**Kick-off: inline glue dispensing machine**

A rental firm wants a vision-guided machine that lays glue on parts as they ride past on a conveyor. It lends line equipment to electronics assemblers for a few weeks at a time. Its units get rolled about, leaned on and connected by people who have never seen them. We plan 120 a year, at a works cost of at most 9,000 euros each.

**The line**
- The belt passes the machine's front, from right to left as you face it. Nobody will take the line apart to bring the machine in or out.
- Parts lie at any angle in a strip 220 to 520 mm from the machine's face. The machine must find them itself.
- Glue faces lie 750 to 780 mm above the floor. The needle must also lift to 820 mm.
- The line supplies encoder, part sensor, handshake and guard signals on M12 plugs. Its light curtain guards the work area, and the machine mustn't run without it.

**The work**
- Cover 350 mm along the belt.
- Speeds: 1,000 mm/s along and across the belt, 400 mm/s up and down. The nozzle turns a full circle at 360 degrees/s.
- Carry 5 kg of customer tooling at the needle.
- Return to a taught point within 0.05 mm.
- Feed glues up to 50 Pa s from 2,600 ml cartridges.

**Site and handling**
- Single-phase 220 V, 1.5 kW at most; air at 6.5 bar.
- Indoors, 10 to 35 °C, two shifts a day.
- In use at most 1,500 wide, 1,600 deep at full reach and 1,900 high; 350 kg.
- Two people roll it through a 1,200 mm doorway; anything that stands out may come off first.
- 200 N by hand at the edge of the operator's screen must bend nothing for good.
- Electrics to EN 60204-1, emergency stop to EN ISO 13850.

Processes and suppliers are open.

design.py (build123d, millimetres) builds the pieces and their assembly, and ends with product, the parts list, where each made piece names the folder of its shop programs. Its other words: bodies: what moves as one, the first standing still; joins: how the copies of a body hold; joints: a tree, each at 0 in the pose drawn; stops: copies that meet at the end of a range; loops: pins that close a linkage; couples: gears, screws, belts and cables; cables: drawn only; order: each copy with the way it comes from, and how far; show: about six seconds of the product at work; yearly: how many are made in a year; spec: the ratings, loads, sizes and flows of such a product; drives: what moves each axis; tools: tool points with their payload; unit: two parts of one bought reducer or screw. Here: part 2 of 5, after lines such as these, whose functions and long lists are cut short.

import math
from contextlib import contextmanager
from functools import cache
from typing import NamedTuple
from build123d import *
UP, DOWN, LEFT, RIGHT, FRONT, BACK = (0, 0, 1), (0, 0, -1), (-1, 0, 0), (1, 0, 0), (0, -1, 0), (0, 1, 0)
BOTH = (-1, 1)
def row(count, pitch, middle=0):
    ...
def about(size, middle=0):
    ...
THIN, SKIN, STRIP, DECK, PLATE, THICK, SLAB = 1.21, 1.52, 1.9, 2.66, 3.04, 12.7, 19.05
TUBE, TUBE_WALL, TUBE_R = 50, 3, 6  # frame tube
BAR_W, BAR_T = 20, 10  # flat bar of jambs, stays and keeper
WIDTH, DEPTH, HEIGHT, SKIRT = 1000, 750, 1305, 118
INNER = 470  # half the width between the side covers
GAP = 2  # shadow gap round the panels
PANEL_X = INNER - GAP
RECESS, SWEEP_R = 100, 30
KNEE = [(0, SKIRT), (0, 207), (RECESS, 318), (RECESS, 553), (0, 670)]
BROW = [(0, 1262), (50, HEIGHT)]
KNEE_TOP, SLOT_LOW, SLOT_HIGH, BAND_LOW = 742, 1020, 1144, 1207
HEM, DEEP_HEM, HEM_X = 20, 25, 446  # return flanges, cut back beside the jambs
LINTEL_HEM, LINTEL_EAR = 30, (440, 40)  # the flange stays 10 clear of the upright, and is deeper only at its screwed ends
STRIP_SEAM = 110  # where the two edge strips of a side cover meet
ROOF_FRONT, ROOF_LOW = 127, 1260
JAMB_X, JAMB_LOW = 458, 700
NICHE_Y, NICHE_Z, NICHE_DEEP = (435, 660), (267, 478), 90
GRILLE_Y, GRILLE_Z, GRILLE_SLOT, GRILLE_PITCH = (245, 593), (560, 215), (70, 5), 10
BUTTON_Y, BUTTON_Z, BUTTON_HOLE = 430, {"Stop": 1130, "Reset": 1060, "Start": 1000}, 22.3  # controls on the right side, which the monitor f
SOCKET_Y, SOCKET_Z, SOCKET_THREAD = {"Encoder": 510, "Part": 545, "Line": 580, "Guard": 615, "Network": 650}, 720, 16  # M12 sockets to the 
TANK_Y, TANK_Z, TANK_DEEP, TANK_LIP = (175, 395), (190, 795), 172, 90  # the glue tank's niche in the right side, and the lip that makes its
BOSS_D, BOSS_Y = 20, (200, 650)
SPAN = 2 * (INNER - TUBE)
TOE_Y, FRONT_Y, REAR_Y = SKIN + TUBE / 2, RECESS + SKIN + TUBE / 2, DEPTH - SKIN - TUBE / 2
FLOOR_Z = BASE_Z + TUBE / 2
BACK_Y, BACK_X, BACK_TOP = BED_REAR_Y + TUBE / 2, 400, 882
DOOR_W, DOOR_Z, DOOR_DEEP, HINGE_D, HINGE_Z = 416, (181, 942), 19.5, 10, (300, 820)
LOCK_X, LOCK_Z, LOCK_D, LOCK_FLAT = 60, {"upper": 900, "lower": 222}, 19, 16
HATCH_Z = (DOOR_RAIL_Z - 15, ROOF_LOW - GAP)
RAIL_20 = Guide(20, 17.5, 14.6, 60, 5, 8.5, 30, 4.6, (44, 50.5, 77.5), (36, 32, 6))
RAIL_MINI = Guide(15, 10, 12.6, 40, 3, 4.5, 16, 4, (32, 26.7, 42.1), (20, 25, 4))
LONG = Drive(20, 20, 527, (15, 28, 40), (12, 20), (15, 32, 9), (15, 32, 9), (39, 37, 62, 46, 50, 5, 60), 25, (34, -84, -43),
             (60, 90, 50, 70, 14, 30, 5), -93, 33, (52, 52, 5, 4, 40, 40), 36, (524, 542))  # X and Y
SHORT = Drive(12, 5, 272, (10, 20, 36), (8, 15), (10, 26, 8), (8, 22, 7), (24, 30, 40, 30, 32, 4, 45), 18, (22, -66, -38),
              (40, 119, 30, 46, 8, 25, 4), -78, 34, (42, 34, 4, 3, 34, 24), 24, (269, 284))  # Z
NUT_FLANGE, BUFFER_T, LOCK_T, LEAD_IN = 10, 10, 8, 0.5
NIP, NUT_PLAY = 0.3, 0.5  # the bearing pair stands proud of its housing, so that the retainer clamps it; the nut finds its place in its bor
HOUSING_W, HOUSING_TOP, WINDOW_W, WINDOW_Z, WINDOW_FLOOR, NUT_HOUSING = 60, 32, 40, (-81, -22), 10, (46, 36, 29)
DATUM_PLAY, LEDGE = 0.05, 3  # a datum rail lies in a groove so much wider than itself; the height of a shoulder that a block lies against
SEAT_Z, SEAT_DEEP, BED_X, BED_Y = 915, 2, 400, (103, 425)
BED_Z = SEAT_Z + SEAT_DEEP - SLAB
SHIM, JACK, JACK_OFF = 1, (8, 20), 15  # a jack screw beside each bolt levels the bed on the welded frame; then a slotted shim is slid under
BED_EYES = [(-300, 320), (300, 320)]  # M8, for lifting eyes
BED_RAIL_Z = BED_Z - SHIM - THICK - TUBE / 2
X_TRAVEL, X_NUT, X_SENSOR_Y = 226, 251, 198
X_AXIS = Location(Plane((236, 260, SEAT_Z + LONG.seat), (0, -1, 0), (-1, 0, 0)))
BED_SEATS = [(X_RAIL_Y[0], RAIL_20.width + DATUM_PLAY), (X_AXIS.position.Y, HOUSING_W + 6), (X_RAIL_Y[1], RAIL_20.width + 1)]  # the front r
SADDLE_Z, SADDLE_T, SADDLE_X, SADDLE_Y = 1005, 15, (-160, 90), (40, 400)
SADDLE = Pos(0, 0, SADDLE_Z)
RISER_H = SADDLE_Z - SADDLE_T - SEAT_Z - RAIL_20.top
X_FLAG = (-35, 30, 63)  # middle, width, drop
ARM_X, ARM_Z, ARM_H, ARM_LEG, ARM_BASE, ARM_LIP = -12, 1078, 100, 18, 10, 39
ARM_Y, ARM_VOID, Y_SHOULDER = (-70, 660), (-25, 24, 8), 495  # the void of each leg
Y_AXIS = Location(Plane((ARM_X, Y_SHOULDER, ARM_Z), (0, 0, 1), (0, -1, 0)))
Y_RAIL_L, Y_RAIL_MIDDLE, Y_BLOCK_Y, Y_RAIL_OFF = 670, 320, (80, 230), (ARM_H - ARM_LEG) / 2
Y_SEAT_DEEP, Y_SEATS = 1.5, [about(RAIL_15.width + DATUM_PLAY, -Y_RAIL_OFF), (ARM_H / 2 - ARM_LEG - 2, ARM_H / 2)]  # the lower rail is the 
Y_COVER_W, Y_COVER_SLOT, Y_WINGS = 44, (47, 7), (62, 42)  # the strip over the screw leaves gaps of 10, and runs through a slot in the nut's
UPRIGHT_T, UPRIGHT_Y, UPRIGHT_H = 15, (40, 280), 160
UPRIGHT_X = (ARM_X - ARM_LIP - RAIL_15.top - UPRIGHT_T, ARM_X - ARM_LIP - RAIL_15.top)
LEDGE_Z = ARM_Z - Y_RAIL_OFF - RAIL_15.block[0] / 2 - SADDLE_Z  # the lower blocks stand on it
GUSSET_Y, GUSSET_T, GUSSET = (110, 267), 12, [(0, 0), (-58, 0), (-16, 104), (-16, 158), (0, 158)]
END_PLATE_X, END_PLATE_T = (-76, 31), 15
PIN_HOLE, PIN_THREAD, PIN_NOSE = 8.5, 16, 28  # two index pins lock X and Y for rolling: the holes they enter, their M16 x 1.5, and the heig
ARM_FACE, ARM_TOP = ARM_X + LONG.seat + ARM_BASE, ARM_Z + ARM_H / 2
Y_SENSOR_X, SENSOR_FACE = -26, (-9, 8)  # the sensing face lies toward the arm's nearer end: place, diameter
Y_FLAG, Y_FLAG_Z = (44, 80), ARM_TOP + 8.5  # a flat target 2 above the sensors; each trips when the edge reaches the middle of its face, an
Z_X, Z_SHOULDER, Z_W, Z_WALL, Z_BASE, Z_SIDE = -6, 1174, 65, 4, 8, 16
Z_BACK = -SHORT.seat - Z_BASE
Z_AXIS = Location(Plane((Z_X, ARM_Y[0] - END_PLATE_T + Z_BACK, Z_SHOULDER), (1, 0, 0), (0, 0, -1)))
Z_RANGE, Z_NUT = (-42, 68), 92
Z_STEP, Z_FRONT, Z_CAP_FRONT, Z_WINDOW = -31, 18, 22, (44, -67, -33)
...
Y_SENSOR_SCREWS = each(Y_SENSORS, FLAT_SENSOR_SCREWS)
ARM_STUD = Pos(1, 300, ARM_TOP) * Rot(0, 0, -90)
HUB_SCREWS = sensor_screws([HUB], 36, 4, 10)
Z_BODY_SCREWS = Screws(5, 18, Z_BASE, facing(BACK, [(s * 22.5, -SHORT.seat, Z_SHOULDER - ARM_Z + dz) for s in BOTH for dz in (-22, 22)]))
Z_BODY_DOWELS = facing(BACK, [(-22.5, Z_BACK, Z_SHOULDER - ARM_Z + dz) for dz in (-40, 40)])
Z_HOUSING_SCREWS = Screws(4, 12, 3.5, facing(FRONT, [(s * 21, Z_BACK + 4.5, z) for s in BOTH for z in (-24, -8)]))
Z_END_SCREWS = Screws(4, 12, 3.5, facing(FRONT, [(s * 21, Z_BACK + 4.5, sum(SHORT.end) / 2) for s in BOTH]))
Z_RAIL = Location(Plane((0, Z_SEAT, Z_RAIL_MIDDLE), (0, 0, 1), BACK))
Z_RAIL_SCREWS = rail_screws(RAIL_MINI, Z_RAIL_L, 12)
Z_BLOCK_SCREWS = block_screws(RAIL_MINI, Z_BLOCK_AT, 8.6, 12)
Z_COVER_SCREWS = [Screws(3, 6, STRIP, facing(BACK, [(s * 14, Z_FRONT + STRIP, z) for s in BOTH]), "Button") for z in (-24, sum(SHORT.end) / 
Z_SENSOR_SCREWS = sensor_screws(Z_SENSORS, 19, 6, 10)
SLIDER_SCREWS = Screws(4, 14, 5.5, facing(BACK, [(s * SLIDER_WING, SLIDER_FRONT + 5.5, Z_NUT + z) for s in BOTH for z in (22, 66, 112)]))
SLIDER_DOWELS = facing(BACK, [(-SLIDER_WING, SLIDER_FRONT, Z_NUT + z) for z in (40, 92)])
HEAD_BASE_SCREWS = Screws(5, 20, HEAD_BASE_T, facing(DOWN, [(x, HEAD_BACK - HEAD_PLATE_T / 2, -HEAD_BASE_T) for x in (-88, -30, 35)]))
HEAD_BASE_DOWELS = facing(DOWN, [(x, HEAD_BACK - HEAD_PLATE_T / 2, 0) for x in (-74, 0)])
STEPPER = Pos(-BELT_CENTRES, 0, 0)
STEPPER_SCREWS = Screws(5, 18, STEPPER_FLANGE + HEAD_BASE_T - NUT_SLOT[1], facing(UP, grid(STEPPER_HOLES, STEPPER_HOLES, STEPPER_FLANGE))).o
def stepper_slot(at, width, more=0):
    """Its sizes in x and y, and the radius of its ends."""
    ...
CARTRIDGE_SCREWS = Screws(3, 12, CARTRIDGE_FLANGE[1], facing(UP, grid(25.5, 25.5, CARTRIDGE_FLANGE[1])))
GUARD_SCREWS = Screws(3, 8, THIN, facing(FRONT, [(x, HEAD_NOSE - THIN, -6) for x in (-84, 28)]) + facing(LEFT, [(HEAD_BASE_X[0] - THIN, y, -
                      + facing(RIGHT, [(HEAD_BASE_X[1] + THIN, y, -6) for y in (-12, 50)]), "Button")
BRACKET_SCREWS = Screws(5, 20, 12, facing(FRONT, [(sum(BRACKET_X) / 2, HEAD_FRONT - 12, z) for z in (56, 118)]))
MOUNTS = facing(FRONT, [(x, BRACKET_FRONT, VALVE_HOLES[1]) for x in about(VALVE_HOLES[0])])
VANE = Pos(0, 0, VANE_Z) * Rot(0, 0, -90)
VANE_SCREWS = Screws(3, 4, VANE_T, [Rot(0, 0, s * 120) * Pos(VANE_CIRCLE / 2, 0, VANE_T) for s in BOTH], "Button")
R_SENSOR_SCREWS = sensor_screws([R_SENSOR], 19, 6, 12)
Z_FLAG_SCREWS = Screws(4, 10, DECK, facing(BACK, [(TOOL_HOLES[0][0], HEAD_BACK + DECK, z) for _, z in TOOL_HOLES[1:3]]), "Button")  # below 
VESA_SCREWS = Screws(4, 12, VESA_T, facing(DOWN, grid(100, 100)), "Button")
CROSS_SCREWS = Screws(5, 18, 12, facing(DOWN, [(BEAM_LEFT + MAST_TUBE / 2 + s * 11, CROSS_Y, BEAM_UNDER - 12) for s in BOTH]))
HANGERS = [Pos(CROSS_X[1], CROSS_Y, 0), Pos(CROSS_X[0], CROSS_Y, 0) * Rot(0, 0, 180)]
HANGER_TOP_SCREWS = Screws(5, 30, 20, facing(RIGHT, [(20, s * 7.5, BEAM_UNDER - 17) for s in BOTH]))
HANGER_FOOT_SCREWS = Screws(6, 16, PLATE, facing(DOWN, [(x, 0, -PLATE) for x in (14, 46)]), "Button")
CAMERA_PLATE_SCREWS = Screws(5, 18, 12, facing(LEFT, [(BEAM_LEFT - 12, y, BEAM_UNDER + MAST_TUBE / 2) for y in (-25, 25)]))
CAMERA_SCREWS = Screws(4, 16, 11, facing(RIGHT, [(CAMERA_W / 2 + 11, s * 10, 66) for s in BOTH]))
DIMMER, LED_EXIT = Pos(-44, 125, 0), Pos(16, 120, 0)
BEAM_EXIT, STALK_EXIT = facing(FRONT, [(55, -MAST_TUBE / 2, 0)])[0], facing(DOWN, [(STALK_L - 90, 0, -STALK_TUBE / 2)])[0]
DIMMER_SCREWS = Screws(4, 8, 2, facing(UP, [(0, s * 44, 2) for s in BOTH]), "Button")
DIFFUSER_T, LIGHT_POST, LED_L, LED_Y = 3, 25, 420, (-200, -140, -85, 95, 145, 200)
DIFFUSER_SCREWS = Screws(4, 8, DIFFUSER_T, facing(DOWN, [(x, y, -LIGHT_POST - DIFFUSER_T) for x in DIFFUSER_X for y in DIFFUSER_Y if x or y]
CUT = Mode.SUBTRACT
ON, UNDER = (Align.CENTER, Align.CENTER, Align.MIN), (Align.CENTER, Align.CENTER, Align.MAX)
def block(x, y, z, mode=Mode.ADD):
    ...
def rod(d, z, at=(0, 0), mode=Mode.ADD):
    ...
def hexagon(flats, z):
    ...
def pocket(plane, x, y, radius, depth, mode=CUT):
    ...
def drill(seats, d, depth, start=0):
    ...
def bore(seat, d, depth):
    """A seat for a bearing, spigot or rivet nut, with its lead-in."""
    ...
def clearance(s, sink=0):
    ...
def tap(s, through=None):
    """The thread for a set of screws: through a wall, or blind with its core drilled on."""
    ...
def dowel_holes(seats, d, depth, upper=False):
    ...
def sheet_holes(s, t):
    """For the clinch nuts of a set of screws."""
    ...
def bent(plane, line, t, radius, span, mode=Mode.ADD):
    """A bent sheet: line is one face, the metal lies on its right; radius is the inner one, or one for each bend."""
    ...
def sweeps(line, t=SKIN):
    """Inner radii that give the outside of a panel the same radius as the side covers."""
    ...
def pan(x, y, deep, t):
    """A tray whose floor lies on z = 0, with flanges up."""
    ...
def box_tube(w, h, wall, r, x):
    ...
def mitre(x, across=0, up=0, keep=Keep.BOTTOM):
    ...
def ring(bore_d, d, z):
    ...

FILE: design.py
def make_mast_pad():
    with BuildPart() as pad:
        block((-60, INNER - TUBE - MAST_X), (FRONT_Y + TUBE / 2 - MAST_Y, 60), (-THICK, 0))
        rod(MAST_HOLE, (-THICK, 0), mode=CUT)
        tap(MAST_SCREWS, THICK)
        dowel_holes(MAST_DOWELS, 6, THICK)
    return pad.part


@cache
def make_jamb():
    with BuildPart() as jamb:
        block(about(BAR_W), (0, BAR_T), (0, SLOT_HIGH - JAMB_LOW))
        for s in (KNEE_SCREWS, FRONT_SCREWS):
            tap(s.into(Pos(JAMB_X, SKIN, JAMB_LOW)), BAR_T)
    return jamb.part


@cache
def make_stay():
    with BuildPart() as stay:
        block(about(BAR_W), (0, RECESS - BAR_T), (-BAR_T, 0))
        tap(LINTEL_SCREWS.into(Pos(JAMB_X, SKIN + BAR_T, SLOT_HIGH)), BAR_T)
    return stay.part


@cache
def make_cover_boss():
    with BuildPart() as boss:
        rod(BOSS_D, (INNER - WIDTH / 2 + SKIN, 0))
        tap(Screws(6, 12, 0, [Location()]))
    return boss.part


@cache
def make_door_keeper():
    with BuildPart() as keeper:
        block(about(4 * LOCK_X), (-BAR_T, 0), (-BAR_W, 0))
    return keeper.part


# ================================================================ covers
FRONT_EDGE = [*KNEE, *BROW, (STRIP_SEAM, HEIGHT)]
REAR_EDGE = [(STRIP_SEAM, HEIGHT), (DEPTH, HEIGHT), (DEPTH, SKIRT)]


def side_sheet(side):
    """Drawn in y and z, with its outside on x = 0."""
    with BuildPart() as sheet:
        with BuildSketch(Plane.YZ) as face:
            Polygon(*[*KNEE, *BROW, *REAR_EDGE[1:]][::-1], align=None)
            fillet([v for v in face.vertices() if v.Y > SKIRT + 1], SWEEP_R)
            with Locations(*[(y, z) for y in GRILLE_Y[side > 0:] for z in row(7, GRILLE_PITCH, GRILLE_Z[0]) + row(5, GRILLE_PITCH, GRILLE_Z[1])]):
                SlotOverall(*GRILLE_SLOT, mode=CUT)
            y, z = (NICHE_Y, NICHE_Z) if side < 0 else (TANK_Y, (TANK_Z[0] + TANK_LIP, TANK_Z[1]))
            with Locations((sum(y) / 2, sum(z) / 2)):
                RectangleRounded(y[1] - y[0] - 2 * SKIN, z[1] - z[0] - 2 * SKIN, 8, mode=CUT)
            with Locations(*[(BUTTON_Y, z) for name, z in BUTTON_Z.items() if side > 0 or name == "Stop"]):
                Circle(BUTTON_HOLE / 2, mode=CUT)
            if side > 0:
                with Locations(*[(y, SOCKET_Z) for y in SOCKET_Y.values()]):
                    Circle(SOCKET_THREAD / 2 + 0.1, mode=CUT)
        extrude(amount=-side * SKIN)
        for s in [SIDE_SCREWS[side]] + [FAN_SCREWS] * (side < 0):
            clearance(s.into(Pos(side * WIDTH / 2, 0, 0)))
    return sheet.part


def make_side_sheet_left():
    return side_sheet(-1)


def make_side_sheet_right():
    return side_sheet(1)


def edge_strip(line):
    with BuildPart() as strip:
        bent(Plane.YZ, line, SKIN, sweeps(line), (0, WIDTH / 2 - INNER - SKIN))
    return strip.part


@cache
def make_front_edge_strip():
    return edge_strip(FRONT_EDGE)


@cache
def make_rear_edge_strip():
    return edge_strip(REAR_EDGE)


def make_niche():
    with BuildPart() as niche:
        pan(about(NICHE_Y[1] - NICHE_Y[0]), about(NICHE_Z[1] - NICHE_Z[0]), NICHE_DEEP - SKIN, SKIN)
        for at, d in ((AIR_HOLE_AT, AIR_HOLE_D), (ISOLATOR_AT, BUTTON_HOLE)):
            rod(d, (0, SKIN), at, CUT)
        pocket(Plane.XY.offset(SKIN), *map(about, INLET_CUT, INLET_AT), 1.5, SKIN)
        clearance(REGULATOR_SCREWS.out_of(Pos(0, 0, SKIN)))
    return niche.part


def make_tank_niche():  # open only to the outside, and welded tight at its corners
    with BuildPart() as niche:
        pan(about(TANK_Y[1] - TANK_Y[0]), about(TANK_Z[1] - TANK_Z[0]), TANK_DEEP - SKIN, SKIN)
        drill([TANK_NICHE.inverse() * TANK_HOLE], LEAD_HOLE_D, SKIN)
        for s in TANK_NICHE_NUTS:
            sheet_holes(s.into(TANK_NICHE), SKIN)
    return niche.part


def notch(y, z):
    for s in BOTH:
        block((s * HEM_X, s * INNER), y, z, CUT)


def make_knee_panel():
    line = [*KNEE, (0, KNEE_TOP), (HEM, KNEE_TOP)]
    with BuildPart() as panel:
        bent(Plane.YZ, line, SKIN, sweeps(line)[:-1] + [SKIN], about(2 * PANEL_X))
        notch((0, HEM), (KNEE_TOP - 3 * SKIN, KNEE_TOP))
        for s in (TOE_SCREWS, RECESS_SCREWS, KNEE_SCREWS):
            clearance(s)
    return panel.part


def make_front_panel():
    low = KNEE_TOP + GAP
    with BuildPart() as panel:
        bent(Plane.YZ, [(DEEP_HEM, low), (0, low), (0, SLOT_LOW), (DEEP_HEM, SLOT_LOW)], SKIN, SKIN, about(2 * PANEL_X))
        notch((0, DEEP_HEM), (low, low + 3 * SKIN))
        notch((0, DEEP_HEM), (SLOT_LOW - 3 * SKIN, SLOT_LOW))
        clearance(FRONT_SCREWS)
    return panel.part


def make_lintel():
    with BuildPart() as lintel:
        bent(Plane.YZ, [(LINTEL_EAR[1], SLOT_HIGH), (0, SLOT_HIGH), (0, BAND_LOW), (HEM, BAND_LOW)], SKIN, SKIN, about(2 * PANEL_X))
        block(about(2 * LINTEL_EAR[0]), (LINTEL_HEM, LINTEL_EAR[1]), (SLOT_HIGH, SLOT_HIGH + SKIN), CUT)
        clearance(LINTEL_SCREWS)
        clearance(BROW_SCREWS)
        drill(facing(DOWN, [(s.position.X, s.position.Y, SLOT_HIGH) for s in BROW_SCREWS.seats]), 8.5, SKIN)  # the driver's way to the band's screws
    return lintel.part


def make_band():
    line = [(HEM, BAND_LOW), (0, BAND_LOW), *BROW, (ROOF_FRONT - 1, HEIGHT)]
    with BuildPart() as band:
        bent(Plane.YZ, line, SKIN, [SKIN] + sweeps(line)[1:], about(2 * PANEL_X))
        drill(BROW_SCREWS.seats, CLINCH[4][0], BROW_SCREWS.grip)
        clearance(BAND_SCREWS)
    return band.part


def make_roof():
    line = [(ROOF_FRONT, HEIGHT), (DEPTH, HEIGHT), (DEPTH, ROOF_LOW)]
    with BuildPart() as roof:
        bent(Plane.YZ, line, SKIN, sweeps(line), about(2 * PANEL_X))
        clearance(ROOF_SCREWS)
        drill(LAMP_SCREWS.seats, CLINCH[4][0], LAMP_SCREWS.grip)
        drill([LAMP], 12, SKIN)
        block((MAST_X - MAST_NOTCH / 2, INNER), about(MAST_NOTCH, MAST_Y), (MAST_SEAT, HEIGHT), CUT)  # the roof slides off to the left, and the mast stays
    return roof.part


def make_rear_hatch():
    with BuildPart() as hatch:
        block(about(2 * PANEL_X), (DEPTH - SKIN, DEPTH), HATCH_Z)
        clearance(HATCH_SCREWS)
    return hatch.part


def door_at(side):
    return Location(Plane((side * (INNER - TUBE - GAP - DOOR_W / 2 + 0.5), DEPTH, sum(DOOR_Z) / 2), RIGHT, FRONT))


def door(side):
    high = DOOR_Z[1] - DOOR_Z[0]
    with BuildPart() as leaf:
        pan(about(DOOR_W), about(high), DOOR_DEEP, SKIN)
        with BuildSketch():
            with Locations(*[(side * LOCK_X - door_at(side).position.X, z - sum(DOOR_Z) / 2) for z in LOCK_Z.values()]):  # cut-outs of 19 mm cam locks
                Circle(LOCK_D / 2 + 0.1)
                Rectangle(LOCK_FLAT + 0.2, 2 * LOCK_D, mode=Mode.INTERSECT)
            with Locations(*[(x, y) for x in row(3, 90) for y in row(4, 14, high / 2 - 140)]):  # the warm air leaves here
                SlotOverall(*GRILLE_SLOT)
        extrude(amount=SKIN, mode=CUT)
    return leaf.part


def make_door_left():
    return door(-1)


def make_door_right():
    return door(1)


def make_floor():
    with BuildPart() as floor:
        block(about(SPAN - 2 * GAP), (TOE_Y + 2, REAR_Y - 4), (FLOOR_Z, FLOOR_Z + DECK))
        clearance(FLOOR_SCREWS)
        clearance(BACK_FOOT_SCREWS)
        sheet_holes(PC_SCREWS.out_of(PC), DECK)
    return floor.part


def make_backplate():
    with BuildPart() as plate:
        bent(Plane.YZ, [(BACK_Y + 38, FLOOR_Z + DECK), (BACK_Y, FLOOR_Z + DECK), (BACK_Y, BACK_TOP)], DECK, DECK, about(2 * BACK_X))
        for s in (BACK_FOOT_SCREWS, BACK_TOP_SCREWS, X_TRAY_SCREWS):
            clearance(s)
        for s in BACKPLATE_NUTS:
            sheet_holes(s, DECK)
        drill(CARD_SCREWS.out_of(CARD).seats, STANDOFF_D[3], CARD_T + CARD_POST)
    return plate.part


def make_motion_card():
    with BuildPart() as card:
        block(about(CARD_SIZE[0]), about(CARD_SIZE[1]), (0, CARD_T))
        drill(CARD_SCREWS.seats, 3.2, CARD_T)
    return card.part


# ================================================================ X axis and the parts that X and Y share
BED = Pos(0, 0, BED_Z + SLAB)


def make_bed():
    with BuildPart() as bed:
        pocket(Plane.XY, about(2 * BED_X), BED_Y, 10, SLAB, Mode.ADD)
        for y, w in BED_SEATS:
            block(about(2 * BED_X), about(w, y), (-SEAT_DEEP, 0), CUT)
        clearance(BED_SCREWS.into(BED))
        for s in (each(X_RAILS, X_RAIL_SCREWS), HOUSING_SCREWS.out_of(X_AXIS), SUPPORT_SCREWS.out_of(X_AXIS), X_SENSOR_SCREWS, PIN_BRACKET_SCREWS):
            tap(s.into(BED))
        drill(facing(UP, [(*tuple(s.position)[:2], 0) for s in BED_JACKS] + [(x, y, 0) for x, y in BED_EYES]), JACK[0], SLAB)
        dowel_holes([BED.inverse() * X_AXIS * s for s in HOUSING_DOWELS], 5, 9)
        dowel_holes([BED.inverse() * X_AXIS * s * Pos(0, 0, SLAB) for s in SUPPORT_DOWELS], 5, SLAB)
    return bed.part


def fixed_end(d):
    """The seat of the bearing pair, and the threads for its retainer."""
    bore(Pos(0, 0, -NIP), d.fixed[1], 2 * d.fixed[2] - NIP)
    tap(retainer_screws(d))


def floating_end(d):
    bore(Pos(0, 0, d.end[1]), d.floating[1], d.end[1] - d.thread + 0.5)
    rod(d.d + 2, d.end, mode=CUT)


@cache
def make_drive_housing():
    d = LONG
    with BuildPart() as housing:
        block(about(HOUSING_W), (-d.seat, HOUSING_TOP), (d.flange, -NIP))
        pocket(Plane((0, HOUSING_TOP, 0), LEFT, BACK), about(WINDOW_W), WINDOW_Z, 7, HOUSING_TOP + d.seat - WINDOW_FLOOR)
        fixed_end(d)
        rod(d.lock + 2, (WINDOW_Z[1] - 1, 0), mode=CUT)
        bore(facing(DOWN, [(0, 0, d.flange)])[0], d.motor[2] + 0.02, 4)
        rod(d.coupling[0] + 3, (d.flange, WINDOW_Z[0] + 7), mode=CUT)
        rod(d.lock + 2, (WINDOW_Z[1] - 7, WINDOW_Z[1]), mode=CUT)
        tap(motor_screws(d, range(4)))
        tap(Y_COVER_SCREWS[0])
        clearance(HOUSING_SCREWS)
        dowel_holes(HOUSING_DOWELS, 5, WINDOW_FLOOR, True)
    return housing.part


def retainer(d):
    w, h, t = d.retainer[:3]
    with BuildPart() as plate:
        pocket(Plane.XY.offset(t), about(w), about(h), 3, t, Mode.ADD)
        rod(d.fixed[1] - (8 if d is LONG else 9), (0, t), mode=CUT)
        clearance(retainer_screws(d))
    return plate.part


@cache
def make_retainer():
    return retainer(LONG)


def make_z_retainer():
    return retainer(SHORT)


def spacer_size(d):
    return d.fixed[0] + 0.1, d.fixed[0] + 5, d.journal[1] - 2 * d.fixed[2] + 0.5


@cache
def make_bearing_spacer():
    a, b, length = spacer_size(LONG)
    return ring(a, b, (0, length))


def make_z_spacer():
    a, b, length = spacer_size(SHORT)
    return ring(a, b, (0, length))


@cache
def make_end_support():
    d = LONG
    with BuildPart() as support:
        block(about(HOUSING_W), (-d.seat, HOUSING_TOP), d.end)
        floating_end(d)
        clearance(SUPPORT_SCREWS, HOUSING_TOP)
        tap(Y_COVER_SCREWS[1])
        drill(SUPPORT_DOWELS, 5 + DOWEL_SLIP, 9)
    return support.part


def nut_seat(top):
    bore(facing(DOWN, [(0, 0, 0)])[0], LONG.nut[0] + NUT_PLAY, NUT_HOUSING[1])
    tap(nut_screws(LONG))
    tap(CARRY_SCREWS[top])


def make_x_nut_housing():
    w, length, low = NUT_HOUSING
    with BuildPart() as housing:
        block(about(w), (-low, X_NUT_TOP), (0, length))
        nut_seat(X_NUT_TOP)
    return housing.part


COVER_SLOT = about(Y_COVER_SLOT[0]), about(Y_COVER_SLOT[1], HOUSING_TOP + PLATE / 2), Y_COVER_SLOT[1] / 2 - 0.1  # x, y, radius


def make_y_nut_housing():
    w, length, low = NUT_HOUSING
    with BuildPart() as housing:
        block(about(w), (-low, Y_NUT_TOP), (0, length))
        block(about(Y_WINGS[0]), (-low, Y_WINGS[1]), (0, length))
        pocket(Plane.XY.offset(length), *COVER_SLOT, length)
        nut_seat(Y_NUT_TOP)
    return housing.part


@cache
def make_riser_block():
    w, length, _ = RAIL_20.block
    with BuildPart() as riser:
        block(about(length), about(w), (0, RISER_H))
        block(about(length), (-w / 2 - LEDGE, -w / 2), (-LEDGE, RISER_H))  # lies against the block's datum side
        drill(facing(UP, grid(*RAIL_20.holes[:2], RISER_H)), CLEAR[5], RISER_H)
        dowel_holes([RISER_DOWEL], 5, 9)
    return riser.part


def make_saddle():
    with BuildPart() as saddle:
        pocket(Plane.XY, SADDLE_X, SADDLE_Y, 6, SADDLE_T, Mode.ADD)
        for s in (X_BLOCK_SCREWS.into(SADDLE), CARRY_SCREWS[X_NUT_TOP].out_of(X_NUT_AT).into(SADDLE), UPRIGHT_SCREWS, each(GUSSETS, GUSSET_FOOT_SCREW)):
            clearance(s, 8)
        tap(X_FLAG_SCREWS)
        tap(X_CHAIN_ARM_SCREWS, SADDLE_T)
        dowel_holes([SADDLE.inverse() * r * RISER_DOWEL for r in RISERS], 5, 9, True)
        dowel_holes(UPRIGHT_DOWELS, 6, 9)
        drill([X_PIN], PIN_THREAD, SADDLE_T)
    return saddle.part


def make_x_flag():
    x, w, drop = X_FLAG
    y = X_SENSOR_Y - SKIN / 2
    with BuildPart() as flag:
        bent(Plane.YZ, [(y, -SADDLE_T - drop), (y, -SADDLE_T), (y + 22, -SADDLE_T)], SKIN, SKIN, about(w, x))
        clearance(X_FLAG_SCREWS)
    return flag.part


def make_pin_bracket():
    x, y, _ = X_PIN.position
    low, high = SEAT_Z + SEAT_DEEP, SADDLE_Z - SADDLE_T - GAP - VESA_T
    with BuildPart() as bracket:
        bent(Plane.YZ, [(123, low), (96, low), (96, high), (y - 14, high)], VESA_T, VESA_T, about(50, x))
        rod(PIN_HOLE, (high, high + VESA_T), (x, y), CUT)
        clearance(PIN_BRACKET_SCREWS)
    return bracket.part


def make_x_chain_tray():
    at, y = X_CHAIN.position, BACK_Y + DECK
    with BuildPart() as tray:
        bent(Plane.YZ, [(y, BED_RAIL_Z - 15), (y, X_SHELF), (at.Y + CHAIN_END_W / 2 + 4, X_SHELF)], DECK, DECK, (HARNESS_X + 20, BACK_X))
        clearance(X_TRAY_SCREWS)
        sheet_holes(TRAY_END_SCREWS["X"], DECK)
    return tray.part


def make_x_chain_arm():
    at = X_CHAIN.position
    with BuildPart() as arm:
        block((-70, 10), (SADDLE_Y[1] - 28, SADDLE_Y[1]), (0, PLATE))
        block((-70, at.X - 6), (SADDLE_Y[1], at.Y + CHAIN_END_W / 2 + 4), (0, PLATE))
        clearance(X_CHAIN_ARM_SCREWS)
        sheet_holes(SADDLE_END_SCREWS["X"].into(SADDLE), PLATE)
    return arm.part


# ================================================================ Y axis
def make_upright():
    with BuildPart() as upright:
        block(UPRIGHT_X, UPRIGHT_Y, (0, UPRIGHT_H))
        block(UPRIGHT_X, (Y_PIN.position.Y - PIN_NOSE / 2, UPRIGHT_Y[0]), about(PIN_NOSE, Y_PIN.position.Z))
        drill([Y_PIN], PIN_THREAD, UPRIGHT_T)
        block((UPRIGHT_X[1], UPRIGHT_X[1] + LEDGE), UPRIGHT_Y, (0, LEDGE_Z))
        for s in (Y_BLOCK_SCREWS.into(SADDLE), CARRY_SCREWS[Y_NUT_TOP].out_of(Y_NUT_AT).into(SADDLE), each(GUSSETS, GUSSET_SIDE_SCREWS)):
            clearance(s, 8)
        for s in (UPRIGHT_SCREWS, BRIDGE_SCREWS, Y_FLAG_SCREWS):
            tap(s)
        dowel_holes(UPRIGHT_DOWELS, 6, 9, True)
    return upright.part


@cache
def make_gusset():
    with BuildPart() as gusset:
        with BuildSketch(Plane.XZ) as face:
            Polygon(*GUSSET[::-1], align=None)
            fillet(face.vertices().sort_by_distance(GUSSET[2])[0], 20)
            with Locations((-13, 62), (-13, 86)):  # for cable ties
                Circle(2.75, mode=CUT)
        extrude(amount=GUSSET_T / 2, both=True)
        tap(GUSSET_FOOT_SCREW)
        tap(GUSSET_SIDE_SCREWS)
    return gusset.part


def make_y_flag():
    x, low = UPRIGHT_X[1], Y_FLAG_Z - SADDLE_Z
    with BuildPart() as flag:
        bent(Plane.XZ, [(Y_SENSOR_X + 8, low), (x, low), (x, UPRIGHT_H - 4)], SKIN, SKIN, (-Y_FLAG[1], -Y_FLAG[0]))
        clearance(Y_FLAG_SCREWS)
    return flag.part


def make_bridge():
    end, left, z = PINS["Y"][-1].position, HARNESS_X - 20, (UPRIGHT_H, UPRIGHT_H + PLATE)
    with BuildPart() as bridge:
        block((left, end.X + CHAIN_END_W / 2 + 4), (end.Y - 40, end.Y - 4), z)
        block((left, ARM_X - ARM_LIP), (end.Y - 4, UPRIGHT_Y[1] - 10), z)
        block((left, UPRIGHT_X[0] + 2), (UPRIGHT_Y[1] - 10, BRIDGE_CLIPS[-1].position.Y + 14), z)
        clearance(BRIDGE_SCREWS)
        for s in (SADDLE_END_SCREWS["Y"], each(BRIDGE_CLIPS, CLIP_SCREW)):
            sheet_holes(s.into(SADDLE), PLATE)
    return bridge.part


def arm_section():
    """In the drive's frame: a U whose hollow legs carry the rails."""
    with BuildSketch() as section:
        with Locations((0, -LONG.seat - ARM_BASE)):
            Rectangle(ARM_H, ARM_BASE + LONG.seat + ARM_LIP + Y_SEAT_DEEP, align=(Align.CENTER, Align.MIN))
        with Locations((0, -LONG.seat)):
            Rectangle(ARM_H - 2 * ARM_LEG, 2 * ARM_H, align=(Align.CENTER, Align.MIN), mode=CUT)
        fillet(section.vertices().group_by(Axis.Y)[0], 2)
        fillet(section.vertices().group_by(Axis.Y)[2], 0.5)
        with Locations(*[(s * Y_RAIL_OFF, (ARM_VOID[0] + ARM_VOID[1]) / 2 - 1) for s in BOTH]):
            RectangleRounded(ARM_VOID[2], ARM_VOID[1] - ARM_VOID[0] - 2, 2, mode=CUT)
    return section.sketch


ARM_SPAN = (Y_SHOULDER - ARM_Y[1], Y_SHOULDER - ARM_Y[0])


def make_arm():
    with BuildPart() as arm:
        extrude(Plane.XY.offset(ARM_SPAN[0]) * arm_section(), ARM_Y[1] - ARM_Y[0])
        for seat in Y_SEATS:
            block(seat, (ARM_LIP, ARM_LIP + Y_SEAT_DEEP), ARM_SPAN, CUT)
        for s in (each(Y_RAILS, Y_RAIL_SCREWS), END_PLATE_SCREWS, Y_TRAY_SCREWS):
            tap(s.into(Y_AXIS))
        for s in (Y_SENSOR_SCREWS, HUB_SCREWS, EARTH_SCREW.out_of(ARM_STUD)):
            tap(s.into(Y_AXIS), (ARM_LEG - ARM_VOID[2]) / 2)
        for s in (HOUSING_SCREWS, SUPPORT_SCREWS, each(LEAD_CLIPS, LEAD_CLIP_SCREW).into(Y_AXIS)):
            tap(s, ARM_BASE)
        dowel_holes(HOUSING_DOWELS + [s * Pos(0, 0, ARM_BASE) for s in SUPPORT_DOWELS], 5, ARM_BASE)
        dowel_holes([Y_AXIS.inverse() * s for s in ARM_DOWELS], 5, 9)
    return arm.part


def make_y_cover():
    with BuildPart() as cover:
        block(about(Y_COVER_W), (HOUSING_TOP, HOUSING_TOP + PLATE), (LONG.flange, LONG.end[1]))
        for s in Y_COVER_SCREWS:
            clearance(s)
    return cover.part

def make_y_chain_tray():
    x = Y_CHAIN.position.X + CHAIN_END_W / 2 + 6
    with BuildPart() as tray:
        bent(Plane.XZ, [(ARM_FACE, ARM_Z - ARM_H / 2), (ARM_FACE, Y_SHELF), (x, Y_SHELF), (x, Y_SHELF + 14)], SKIN, SKIN, (15 - ARM_Y[1], -ARM_Y[0] - 30))
        clearance(Y_TRAY_SCREWS)
        for s in (TRAY_END_SCREWS["Y"], each(TRAY_CLIPS, CLIP_SCREW)):
            sheet_holes(s, SKIN)
    return tray.part


END_PLATE = Pos(0, ARM_Y[0], ARM_Z)


def make_end_plate():
    with BuildPart() as plate:
        block(END_PLATE_X, (-END_PLATE_T, 0), about(ARM_H))
        clearance(END_PLATE_SCREWS.into(END_PLATE), 8)
        drill(facing(LEFT, [(END_PLATE_X[0], -END_PLATE_T / 2, 0)]), PIN_HOLE, 10)
        tap(Z_BODY_SCREWS.out_of(Z_AXIS).into(END_PLATE), END_PLATE_T)
        dowel_holes([END_PLATE.inverse() * s for s in ARM_DOWELS], 5, 9, True)
        dowel_holes([END_PLATE.inverse() * Z_AXIS * s for s in Z_BODY_DOWELS], 5, 10)
    return plate.part


# ================================================================ Z axis
def z_section():
    with BuildSketch() as section:
        with Locations((0, Z_BACK)):
            Rectangle(Z_W, Z_SIDE - Z_BACK, align=(Align.CENTER, Align.MIN))
        with Locations((0, -SHORT.seat)):
            Rectangle(Z_W - 2 * Z_WALL, Z_W, align=(Align.CENTER, Align.MIN), mode=CUT)
        fillet(section.vertices().group_by(Axis.Y)[0] + section.vertices().group_by(Axis.Y)[-1], 1)
    return section.sketch


Z_GROOVE = about(RAIL_MINI.width + DATUM_PLAY), (Z_SEAT, -SHORT.seat), (Z_STEP, SHORT.end[1])


def make_z_body():
    with BuildPart() as body:
        extrude(Plane.XY.offset(Z_STEP) * z_section(), SHORT.end[1] - Z_STEP)
        block(*Z_GROOVE, CUT)
        clearance(Z_BODY_SCREWS)
        dowel_holes(Z_BODY_DOWELS, 5, Z_BASE, True)
        clearance(Z_HOUSING_SCREWS, 5)
        clearance(Z_END_SCREWS, 5)
        tap(Z_RAIL_SCREWS.out_of(Z_RAIL), Z_SEAT - Z_BACK)
        tap(Z_SENSOR_SCREWS, Z_WALL)
    return body.part


def make_z_housing():
    d = SHORT
    with BuildPart() as housing:
        block(about(Z_W), (Z_BACK, Z_CAP_FRONT), (d.flange, Z_STEP))
        block(about(Z_INSIDE), (-d.seat, Z_FRONT), (Z_STEP, -NIP))
        pocket(Plane((0, Z_CAP_FRONT, 0), LEFT, BACK), about(Z_WINDOW[0]), Z_WINDOW[1:], 5, Z_CAP_FRONT - Z_BACK)
        fixed_end(d)
        rod(d.lock + 4, (Z_WINDOW[2], 0), mode=CUT)
        rod(Z_NUT_ROOM[0], (Z_WINDOW[2], Z_NUT_ROOM[1]), mode=CUT)
        drill(facing(BACK, [(0, Z_FRONT, Z_KEY_HOLE[1])]), Z_KEY_HOLE[0], Z_FRONT)
        bore(facing(DOWN, [(0, 0, d.flange)])[0], d.motor[2] + 0.02, Z_WINDOW[1] - d.flange)
        tap(motor_screws(d, (0, 3)), Z_WINDOW[1] - d.flange + 2)
        tap(Z_HOUSING_SCREWS)
        tap(Z_COVER_SCREWS[0])
    return housing.part


def make_z_end_block():
    d = SHORT
    with BuildPart() as end:
        block(about(Z_INSIDE), (-d.seat, Z_FRONT), d.end)
        floating_end(d)
        tap(Z_END_SCREWS)
        tap(Z_COVER_SCREWS[1])
    return end.part


def make_z_slider():
    here = Pos(0, 0, Z_NUT)
    with BuildPart() as slider:
        block(about(SLIDER_W), (Z_SEAT + RAIL_MINI.top, SLIDER_FRONT), (0, SLIDER_L))
        block(about(Z_COVER_W + 1.5), (Z_FRONT - 1, SLIDER_FRONT), (0, SLIDER_L), CUT)  # passes under the cover strip
        bore(facing(DOWN, [(0, 0, 0)])[0], SHORT.nut[0] + NUT_PLAY, SHORT.nut[1] + 1)
        rod(SHORT.d + 2, (0, SLIDER_L), mode=CUT)
        tap(nut_screws(SHORT))
        clearance(Z_BLOCK_SCREWS.into(here), 30)
        tap(SLIDER_SCREWS.into(here))
        dowel_holes([here.inverse() * s for s in SLIDER_DOWELS], 4, 8)
    return slider.part


def make_z_cover():
    with BuildPart() as cover:
        block(about(Z_COVER_W), (Z_FRONT, Z_FRONT + STRIP), (Z_STEP + 0.5, SHORT.end[1]))
        for s in Z_COVER_SCREWS:
            clearance(s)
    return cover.part


# ================================================================ head and R axis
def make_head_plate():
    here = HEAD.inverse() * Z_AXIS
    with BuildPart() as plate:
        block(HEAD_PLATE_X, (HEAD_FRONT, HEAD_BACK), (0, HEAD_PLATE_H))
        for slot in HOSE_SLOTS:
            pocket(Plane.XZ.offset(-HEAD_FRONT), HOSE_X, slot, 5.4, HEAD_PLATE_T)
        clearance(SLIDER_SCREWS.out_of(here), 5)
        dowel_holes([here * s for s in SLIDER_DOWELS], 4, HEAD_PLATE_T, True)
        drill(facing(FRONT, [(x, HEAD_FRONT, z) for x, z in TOOL_HOLES]), 4, HEAD_PLATE_T)
        tap(BRACKET_SCREWS, HEAD_PLATE_T)
        tap(HEAD_BASE_SCREWS)
        dowel_holes(HEAD_BASE_DOWELS, 4, 8)
    return plate.part


def make_head_base():
    with BuildPart() as base:
        block(HEAD_BASE_X, (HEAD_NOSE, HEAD_BACK), (-HEAD_BASE_T, 0))
        bore(Location(), CARTRIDGE_D + 0.02, HEAD_BASE_T)
        pocket(Plane.XY, *stepper_slot(STEPPER, STEPPER_SPIGOT + 0.1), HEAD_BASE_T)  # guides the NEMA 23 spigot
        for seat in STEPPER_SCREWS.seats:
            pocket(Plane.XY, *stepper_slot(seat, CLEAR[5]), HEAD_BASE_T)
            pocket(Plane.XY.offset(NUT_SLOT[1] - HEAD_BASE_T), *stepper_slot(seat, NUT_SLOT[0], 2), NUT_SLOT[1])
        tap(CARTRIDGE_SCREWS, HEAD_BASE_T)
        tap(GUARD_SCREWS)
        clearance(HEAD_BASE_SCREWS)
        dowel_holes(HEAD_BASE_DOWELS, 4, HEAD_BASE_T, True)
    return base.part


GUARD = Pos(0, 0, GUARD_LOW)


def make_belt_guard():
    with BuildPart() as guard:
        pan((HEAD_BASE_X[0] - THIN, HEAD_BASE_X[1] + THIN), (HEAD_NOSE - THIN, HEAD_BACK + THIN), 1 - GUARD_LOW, THIN)
        rod(18, (0, THIN), mode=CUT)
        clearance(GUARD_SCREWS.into(GUARD))
        drill(facing(FRONT, [(sum(HEAD_BASE_X) / 2, HEAD_NOSE - THIN, 9)]), 5.5, THIN)  # vent
    return guard.part


def make_valve_bracket():
    with BuildPart() as bracket:
        block(BRACKET_X, (BRACKET_FRONT, HEAD_FRONT), BRACKET_Z)
        block((BRACKET_X[1], -BRACKET_X[0]), (BRACKET_FRONT, HEAD_FRONT), BRACKET_WING)
        clearance(BRACKET_SCREWS, 20)
        tap(Screws(4, MOUNT_STUD, 0, MOUNTS))
        tap(R_SENSOR_SCREWS)
    return bracket.part


def make_z_flag():
    x, y = TOOL_HOLES[0][0], Z_AXIS.position.Y - Z_SENSOR_Y - NEEDLE_Y + DECK / 2
    tip = Z_X - Z_W / 2 - 11 - NEEDLE_X
    with BuildPart() as flag:
        bent(Plane.XY, [(x + 7, HEAD_BACK), (x - 14, HEAD_BACK), (x - 14, y), (tip, y)], DECK, DECK, Z_FLAG)
        block(about(14, x), (HEAD_BACK, HEAD_BACK + DECK), (TOOL_HOLES[1][1] - 7, Z_FLAG[0]))
        clearance(Z_FLAG_SCREWS)
    return flag.part


def make_cartridge():
    low, (_, seat, width) = -HEAD_BASE_T, R_BEARING
    with BuildPart() as cartridge:
        rod(CARTRIDGE_D - 0.02, (low, CARTRIDGE_TOP))
        chamfer(cartridge.edges().filter_by(GeomType.CIRCLE), LEAD_IN)
        rod(CARTRIDGE_FLANGE[0], (0, CARTRIDGE_FLANGE[1]))
        rod(seat - 3, (low, CARTRIDGE_TOP), mode=CUT)
        bore(Pos(0, 0, CARTRIDGE_TOP), seat - SEAT_TIGHT, width)
        bore(facing(DOWN, [(0, 0, low)])[0], seat - SEAT_TIGHT, width)
        clearance(CARTRIDGE_SCREWS)
    return cartridge.part


def make_spindle():
    low, top = SPINDLE_Z
    with BuildPart() as spindle:
        rod(R_BEARING[0], SPINDLE_Z)
        chamfer(spindle.edges().filter_by(GeomType.CIRCLE).sort_by(Axis.Z)[0], LEAD_IN)
        rod(SPINDLE_COLLAR, (CARTRIDGE_TOP, SPINDLE_FLANGE[1]))
        rod(SPINDLE_FLANGE[0], SPINDLE_FLANGE[1:])
        tap(VANE_SCREWS.out_of(VANE), SPINDLE_FLANGE[2] - SPINDLE_FLANGE[1])
        rod(SPINDLE_BORE, SPINDLE_Z, mode=CUT)  # the glue's way
        tap(Screws(8, NOZZLE_THREAD, 0, [Pos(0, 0, top)] + facing(DOWN, [(0, 0, low)])))
        block((SPINDLE_FLAT[2], R_BEARING[0]), about(R_BEARING[0]), SPINDLE_FLAT[:2], CUT)  # for the pulley's set screw
        for s in BOTH:
            block((s * SPANNER_FLATS[2] / 2, s * R_BEARING[0]), about(R_BEARING[0]), SPANNER_FLATS[:2], CUT)
    return spindle.part


def make_spindle_spacer():
    return ring(R_BEARING[0] + 0.1, SPINDLE_COLLAR, (0, -HEAD_BASE_T - PULLEY_TOP))


def make_vane():  # screwed to the spindle, clear of the glue's seals
    with BuildPart() as vane:
        with BuildSketch():
            Circle(SPINDLE_FLANGE[0] / 2)
            Rectangle(VANE_R, 8, align=(Align.MIN, Align.CENTER))
            Circle(R_BEARING[0] / 2 + 0.1, mode=CUT)
        extrude(amount=VANE_T)
        clearance(VANE_SCREWS)
    return vane.part


def make_nozzle():
    d, length = NOZZLE_COLLAR
    with BuildPart() as nozzle:
        rod(8, (NOZZLE_RELIEF[2], NOZZLE_THREAD))
        chamfer(nozzle.edges().filter_by(GeomType.CIRCLE).sort_by(Axis.Z)[-1], 0.8)
        rod(NOZZLE_RELIEF[0], NOZZLE_RELIEF[1:])
        rod(8, (0, NOZZLE_RELIEF[1]))
        rod(NOZZLE_D, (-NOZZLE_L, 0))
        rod(d, (-length, 0))
        rod(NOZZLE_BORE, (NOZZLE_STEP, NOZZLE_THREAD), mode=CUT)
        rod(CORE[6], (-NOZZLE_L, NOZZLE_STEP), mode=CUT)
        rod(6, (-NOZZLE_L, 9 - NOZZLE_L), mode=CUT)  # M6 for the Luer adapter
        for s in BOTH:  # spanner flats
            block((s * NOZZLE_FLATS / 2, s * d), about(d), (-length, 0), CUT)
    return nozzle.part


# ================================================================ mast and light
POST_HIGH = MAST_Z - MAST_SEAT - MAST_FOOT_T
STALK_MITRES = (90 - STALK_TURN + MAST_TURN, STALK_TURN - MONITOR_TURN)


def make_mast_foot():
    with BuildPart() as foot:
        pocket(Plane.XY.offset(MAST_FOOT_T), about(MAST_FOOT), about(MAST_FOOT), 10, MAST_FOOT_T, Mode.ADD)
        rod(MAST_HOLE, (0, MAST_FOOT_T), mode=CUT)
        clearance(MAST_SCREWS)
        dowel_holes(MAST_DOWELS[:1], 6, MAST_FOOT_T, True)
        with BuildSketch(Plane(MAST_DOWELS[1].position, MAST_DOWELS[1].position - MAST_DOWELS[0].position, UP)):
            SlotOverall(*MAST_SLOT)
        extrude(amount=MAST_FOOT_T, mode=CUT)
    return foot.part


def mast_tube(x, wall=TUBE_WALL):
    box_tube(MAST_TUBE, MAST_TUBE, wall, TUBE_R, x)


def make_mast_post():
    with BuildPart() as post:
        mast_tube((-POST_HIGH, MAST_TUBE))
        mitre(0, up=45)
    return post.part


def make_mast_arm():
    with BuildPart() as arm:
        mast_tube((-MAST_TUBE, MAST_REACH + MAST_TUBE))
        mitre(0, up=-45, keep=Keep.TOP)
        mitre(MAST_REACH, across=KNEE_TURN / 2)
        drill(facing(BACK, [(STALK_AT, MAST_TUBE / 2, 0)]), LEAD_HOLE_D, TUBE_WALL)  # the monitor's leads
    return arm.part


def make_mast_beam():
    here = BEAM.inverse() * LIGHT
    with BuildPart() as beam:
        mast_tube((-MAST_TUBE, BEAM_L), BEAM_WALL)
        mitre(0, across=-KNEE_TURN / 2, keep=Keep.TOP)
        tap(CROSS_SCREWS.out_of(here), BEAM_WALL)
        tap(CAMERA_PLATE_SCREWS.out_of(here), BEAM_WALL)
        drill(facing(FRONT, [(x, -MAST_TUBE / 2, 0) for x in (100, 150)]), 5, BEAM_WALL)  # the camera's other place
        drill([BEAM_EXIT], LEAD_HOLE_D, BEAM_WALL)  # leads of camera and light
    return beam.part


def make_beam_cap():
    with BuildPart() as cap:
        pocket(Plane.XY.offset(PLATE), about(MAST_TUBE), about(MAST_TUBE), TUBE_R, PLATE, Mode.ADD)
    return cap.part


def make_mast_gusset():
    with BuildPart() as gusset:
        with BuildSketch(Plane.XZ):
            Polygon((0, 0), (0, -80), (10, -80), (80, -10), (80, 0), align=None)
        extrude(amount=VESA_T / 2, both=True)
    return gusset.part


def make_monitor_stalk():
    with BuildPart() as stalk:
        box_tube(STALK_TUBE, STALK_TUBE, STALK_WALL, 3, (-STALK_TUBE, STALK_L + 2 * STALK_TUBE))
        mitre(0, across=-STALK_MITRES[0], keep=Keep.TOP)
        mitre(STALK_L, across=STALK_MITRES[1])
        drill([STALK_EXIT], LEAD_HOLE_D, STALK_WALL)
    return stalk.part


def make_monitor_plate():  # VESA 100
    with BuildPart() as plate:
        pocket(Plane.XY.offset(VESA_T), about(118), about(118), 8, VESA_T, Mode.ADD)
        clearance(VESA_SCREWS)
    return plate.part


def make_cross_bar():
    with BuildPart() as bar:
        block(CROSS_X, about(CROSS, CROSS_Y), (BEAM_UNDER - CROSS, BEAM_UNDER))
        clearance(CROSS_SCREWS, CROSS)
        tap(each(HANGERS, HANGER_TOP_SCREWS))
    return bar.part


@cache
def make_hanger():
    with BuildPart() as hanger:
        with BuildSketch(Plane.XZ) as face:
            Polygon(*HANGER, align=None)
            for corner in HANGER[3:5]:
                fillet(face.vertices().sort_by_distance(corner)[0], 7)
        extrude(amount=CROSS / 2, both=True)
        clearance(HANGER_TOP_SCREWS, 30)
        tap(HANGER_FOOT_SCREWS)
    return hanger.part


def make_camera_plate():
    with BuildPart() as plate:
        block((CAMERA_W / 2, BEAM_LEFT), about(76), (CAMERA_Z[0] + 4, BEAM_UNDER + MAST_TUBE))
        clearance(CAMERA_PLATE_SCREWS, 30)
        clearance(CAMERA_SCREWS, 30)
    return plate.part


def light_face(inset, top, t):
    pocket(Plane.XY.offset(top), about(LIGHT_SIZE[0] - 2 * inset), about(LIGHT_SIZE[1] - 2 * inset), LIGHT_R - inset, t, Mode.ADD)
    rod(LIGHT_HOLE, (top - t, top), mode=CUT)


def make_light_back():
    with BuildPart() as back:
        light_face(SKIN + 0.1, 0, PLATE)
        clearance(each(HANGERS, HANGER_FOOT_SCREWS))
        sheet_holes(DIMMER_SCREWS.out_of(DIMMER), PLATE)
        drill(DIFFUSER_SCREWS.seats, STANDOFF_D[4], LIGHT_SIZE[2])
        drill([LED_EXIT], LED_HOLE_D, PLATE)
    return back.part


@cache
def make_light_rim():
    x, y = LIGHT_SIZE[0] / 2, LIGHT_SIZE[1] / 2
    with BuildPart() as rim:
        bent(Plane.XY, [(x, 0), (x, -y), (-x, -y), (-x, 0)], SKIN, LIGHT_R - SKIN, (-LIGHT_SIZE[2], 0))
    return rim.part


def make_diffuser():
    with BuildPart() as diffuser:
        light_face(SKIN + 1, -LIGHT_POST, DIFFUSER_T)
        drill(DIFFUSER_SCREWS.seats, CLEAR[5], DIFFUSER_T)  # a size up, as the acrylic grows with warmth
    return diffuser.part


def make_light_sleeve():
    return ring(LIGHT_HOLE, LIGHT_HOLE + 10, (-LIGHT_POST, -PLATE))


# ================================================================ bought: fasteners
def socket(key, top, deep):
    with BuildSketch(Plane.XY.offset(top)) as face:
        RegularPolygon(key / 2, 6, major_radius=False)
    extrude(face.sketch, -deep, mode=CUT)


@cache
def make_cap_screw(m, length):
    head, key = CAP_HEAD[m]
    with BuildPart() as screw:
        rod(m, (-length, 0))
        rod(head, (0, m))
        rims = screw.edges().filter_by(GeomType.CIRCLE).sort_by(Axis.Z)
        chamfer([rims[0], rims[-1]], 0.1 * m)
        socket(key, m, 0.55 * m)
    return screw.part


@cache
def make_button_screw(m, length):
    head, high, key = BUTTON_HEAD[m]
    with BuildPart() as screw:
        with BuildSketch(Plane.XZ):
            with BuildLine():
                Polyline((0.7 * key, high), (0, high), (0, -length), (0.4 * m, -length), (m / 2, 0.1 * m - length), (m / 2, 0), (head / 2, 0), (head / 2, 0.15 * high))
                RadiusArc((head / 2, 0.15 * high), (0.7 * key, high), -0.6 * head)
            make_face()
        revolve(axis=Axis.Z)
        socket(key, high, 0.6 * high)
    return screw.part


@cache
def make_dowel(d, length):
    with BuildPart() as pin:
        rod(d, (0, length))
        chamfer(pin.edges().filter_by(GeomType.CIRCLE), 0.1 * d)
    return pin.part


@cache
def make_clinch_nut(m):
    hole, body = CLINCH[m]
    with BuildPart() as nut:
        rod(body, (0, 2))
        rod(hole, (-0.9, 0))
        rod(m, (-0.9, 2), mode=CUT)
    return nut.part


@cache
def make_rivet_nut():
    """As set, with its head sunk; the collar that folds out behind the wall is left off."""
    hole, neck, length = RIVET_NUT
    with BuildPart() as nut:
        rod(hole, (-length, 0))
        Cone(hole / 2, hole / 2 + LEAD_IN, LEAD_IN, align=UNDER)
        rod(5, (-length, 0), mode=CUT)
        rod(5.6, (-neck, 0), mode=CUT)
    return nut.part


@cache
def make_nut_m5():
    with BuildPart() as nut:
        hexagon(8, (0, 4.7))
        rod(5, (0, 4.7), mode=CUT)
    return nut.part


@cache
def make_earth_stud():  # ISO 13918 PT
    with BuildPart() as stud:
        rod(6.5, (0, 1))
        rod(5, (1, 12))
    return stud.part


@cache
def make_index_pin():
    """Pulled and turned to its rest, with the pin drawn in."""
    with BuildPart() as pin:
        rod(PIN_THREAD, (-SADDLE_T, 0))
        hexagon(19, (0, 8))
        rod(12, (8, 18))
        rod(25, (18, 40))
    return pin.part


@cache
def make_bed_shim():
    with BuildPart() as shim:
        block(about(30), (-25, 9), (0, SHIM))
        rod(CLEAR[8], (0, SHIM), mode=CUT)
        block(about(CLEAR[8]), (0, 9), (0, SHIM), CUT)
    return shim.part


@cache
def make_sealing_ring():
    return ring(*SEAL[:2], (0, SEAL[2]))


@cache
def make_card_standoff():
    return ring(3, STANDOFF_D[3], (0, CARD_POST))


@cache
def make_light_standoff():
    return ring(4, STANDOFF_D[4], (0, LIGHT_POST))


@cache
def make_toothed_washer():
    return ring(5.3, 10, (0, 0.8))


@cache
def make_earth_lug():
    with BuildPart() as lug:
        rod(10, (0, 1))
        block((0, 18), about(5.5), (0, 1))
        block((9, 18), about(5.5), (0, 5))
        rod(5.3, (0, 1), mode=CUT)
    return lug.part


# ================================================================ bought: guides and drives
def rail_bar(g, length, play=0, mode=Mode.ADD):
    w, n, h = g.width / 2 + play, g.waist / 2 + play, g.height
    half = [(w, -play), (w, 0.45 * h), (n, 0.58 * h), (n, 0.68 * h), (w, 0.8 * h), (w, 0.95 * h + play), (w - 0.05 * h, h + play)]
    with BuildSketch(Plane.YZ) as section:
        Polygon(*half, *[(-y, z) for y, z in half[::-1]], align=None)
    extrude(section.sketch, length / 2, both=True, mode=mode)


@cache
def make_rail(g, length):
    with BuildPart() as rail:
        rail_bar(g, length)
        seats = rail_screws(g, length, 0)
        drill(seats.seats, g.screw + 0.5, g.height)
        drill(seats.seats, CAP_HEAD[g.screw][0] + 0.5, g.sink, -g.sink)
    return rail.part


@cache
def make_guide_block(g):
    w, steel, length = g.block
    with BuildPart() as carriage:
        block(about(steel), about(w), (g.gap, g.top))
        chamfer(carriage.edges().filter_by(Axis.X).group_by(Axis.Z)[-1], 0.5)
        block(about(length), about(w - 1), (g.gap, g.top - 1))  # end caps and seals
        rail_bar(g, length, 0.05, CUT)
        drill(facing(UP, grid(*g.holes[:2], g.top)), g.screw, g.holes[2])
    return carriage.part


def clip_groove(d):
    """Diameter, start and width of the DIN 471 groove behind the floating bearing."""
    return (14.3, d.thread + d.floating[2], 1.1) if d is LONG else (7.6, d.thread + d.floating[2], 0.9)


@cache
def make_ball_screw(d):
    groove, start, width = clip_groove(d)
    with BuildPart() as screw:
        rod(d.d, (0, d.thread))
        rod(d.journal[0], (-d.journal[2], 0))
        rod(d.stub[0], (-d.journal[2] - d.stub[1], -d.journal[2]))
        rod(groove, (start, start + width))
        rod(d.floating[0], (d.thread, start))
        rod(d.floating[0], (start + width, start + 3.5))
        rims = screw.edges().filter_by(GeomType.CIRCLE).sort_by(Axis.Z)
        chamfer([rims[0], rims[-1]], LEAD_IN)
        socket(d.floating[0] // 2 - (d is LONG), start + 3.5, 5)  # a key holds it here while the lock nut is tightened
    return screw.part


@cache
def make_ball_nut(d):
    body, length, flange, flats = d.nut[:4]
    with BuildPart() as nut:
        rod(flange, (-NUT_FLANGE, 0))
        block(*[about(flats), about(flange)][::1 if d is LONG else -1], (-NUT_FLANGE, 0), Mode.INTERSECT)
        rod(body, (0, length))
        chamfer(nut.edges().filter_by(GeomType.CIRCLE).sort_by(Axis.Z)[-1], 0.8)
        rod(d.d + 0.1, (-NUT_FLANGE, length), mode=CUT)
        clearance(nut_screws(d))
    return nut.part


def race(size):
    """Diameters of the inner ring's land and of its raceway, and where that lies."""
    span = size[1] - size[0]
    return size[0] + 0.32 * span, size[0] + 0.2 * span, about(size[2] / 2, size[2] / 2)


@cache
def make_inner_ring(size):
    land, track, z = race(size)
    with BuildPart() as inner:
        rod(land, (0, size[2]))
        rod(land, z, mode=CUT)
        rod(track, z)
        rod(size[0], (0, size[2]), mode=CUT)
        chamfer(inner.edges().filter_by(GeomType.CIRCLE).sort_by(SortBy.RADIUS)[:2], 0.3)
    return inner.part


@cache
def make_outer_ring(size):
    """With the balls and their seals, which lie a little below the faces."""
    land, track, z = race(size)
    seal = size[1] - 0.3 * (size[1] - size[0])
    with BuildPart() as outer:
        rod(size[1], (0, size[2]))
        chamfer(outer.edges().filter_by(GeomType.CIRCLE), 0.3)
        rod(track + 0.06, (0, size[2]), mode=CUT)
        for side, face in (((0, z[0] + 0.02), (0, 0.3)), ((z[1] - 0.02, size[2]), (size[2] - 0.3, size[2]))):
            rod(land + 0.06, side, mode=CUT)
            rod(seal, face, mode=CUT)
    return outer.part


@cache
def make_lock_nut(d):
    with BuildPart() as nut:
        rod(d.lock, (-LOCK_T + 1, 0))
        with PolarLocations(d.lock / 2, 4):
            Box(3.6, 3, 3 * LOCK_T, mode=CUT)
        rod(d.journal[0], (-LOCK_T, 0), mode=CUT)
    return nut.part


@cache
def make_circlip(d):
    groove, _, width = clip_groove(d)
    with BuildPart() as clip:
        rod(groove + (4.4 if d is LONG else 3), (0, width - 0.1))
        rod(groove, (0, width), mode=CUT)
        block(about(2), (0, groove), (0, width), CUT)
    return clip.part


def hubs(d):
    _, low, high = d.coupling
    return [((low, low + 0.36 * (high - low)), d.motor[4]), ((high - 0.36 * (high - low), high), d.stub[0])]


def coupling_screws(d):
    m = 4 if d is LONG else 3
    return Screws(m, 12 if d is LONG else 8, m + 0.5, facing(BACK, [((d.coupling[0] + shaft) / 4, m, sum(z) / 2) for z, shaft in hubs(d)]))


@cache
def make_coupling(d):
    size, low, high = d.coupling
    end = -d.journal[2] - d.stub[1]
    with BuildPart() as coupling:
        rod(size - 5, (low, high))  # the disc pack
        for z, _ in hubs(d):
            rod(size, z)
            block((0, size), about(1), z, CUT)
        clearance(coupling_screws(d), size)
        tap(coupling_screws(d), size)
        rod(d.motor[4], (low, end - 1), mode=CUT)
        rod(d.stub[0], (end - 1, high), mode=CUT)
    return coupling.part


def plugs(d):
    """Power, brake and encoder plugs on a motor: x, y and z of each."""
    out = d.motor[0] / 2
    if d is SHORT:
        return [((out, out + high), (-10, 6), z) for high, z in ((19, (-63, -26)), (11, (-86, -67)), (19, (-119, -97)))]
    return [((2, 18), (out, out + 14), (-44, -14)), ((-18, -2), (out, out + 14), (-88, -64))]


@cache
def make_servo(d):
    side, length, spigot, circle, shaft = d.motor[:5]
    off = circle / math.sqrt(2)
    corners = [grid(off, off)[k] for k in (range(4) if d is LONG else (0, 3))]
    with BuildPart() as motor:
        pocket(Plane.XY, about(side), about(side), 3, length, Mode.ADD)
        for x, y, _ in corners:
            reach = CAP_HEAD[d.motor[6]][0] / 2 + 0.6
            block((x - math.copysign(reach, x), 2 * x), (y - math.copysign(reach, y), 2 * y), (-length, -6), CUT)
            rod(CLEAR[d.motor[6]], (-6, 0), (x, y), CUT)
        rod(spigot, (0, 2.5))
        rod(shaft + 0.06, (-length + 24, 2.5), mode=CUT)
        for plug in plugs(d):
            block(*plug)
    return motor.part


@cache
def make_servo_shaft(d):
    with BuildPart() as shaft:
        rod(d.motor[4], (24 - d.motor[1], d.motor[5]))
        chamfer(shaft.edges().filter_by(GeomType.CIRCLE), LEAD_IN)
    return shaft.part


@cache
def make_buffer(d):
    return ring(d.d + 2, d.buffer, (0, BUFFER_T))


def make_stepper():
    with BuildPart() as motor:
        pocket(Plane.XY.offset(STEPPER_L), about(STEPPER_W), about(STEPPER_W), 4, STEPPER_L, Mode.ADD)
        for x, y, _ in grid(STEPPER_HOLES, STEPPER_HOLES):
            pocket(Plane.XY.offset(STEPPER_L), (x - math.copysign(5, x), 2 * x), (y - math.copysign(5, y), 2 * y), 4, STEPPER_L - STEPPER_FLANGE)
            rod(5.2, (0, STEPPER_FLANGE), (x, y), CUT)
        rod(STEPPER_SPIGOT, (-1.6, 0))
        rod(8.06, (-1.6, STEPPER_L - 6), mode=CUT)
        block(about(16), (STEPPER_W / 2, STEPPER_W / 2 + 7), (STEPPER_L - 16, STEPPER_L - 4))  # plug
    return motor.part


def make_stepper_shaft():
    with BuildPart() as shaft:
        rod(8, (-21, STEPPER_L - 6))
        block((3.5, 5), about(8), (-21, -5), CUT)
    return shaft.part


def pitch_radius(teeth):
    return teeth * BELT_PITCH / (2 * math.pi)
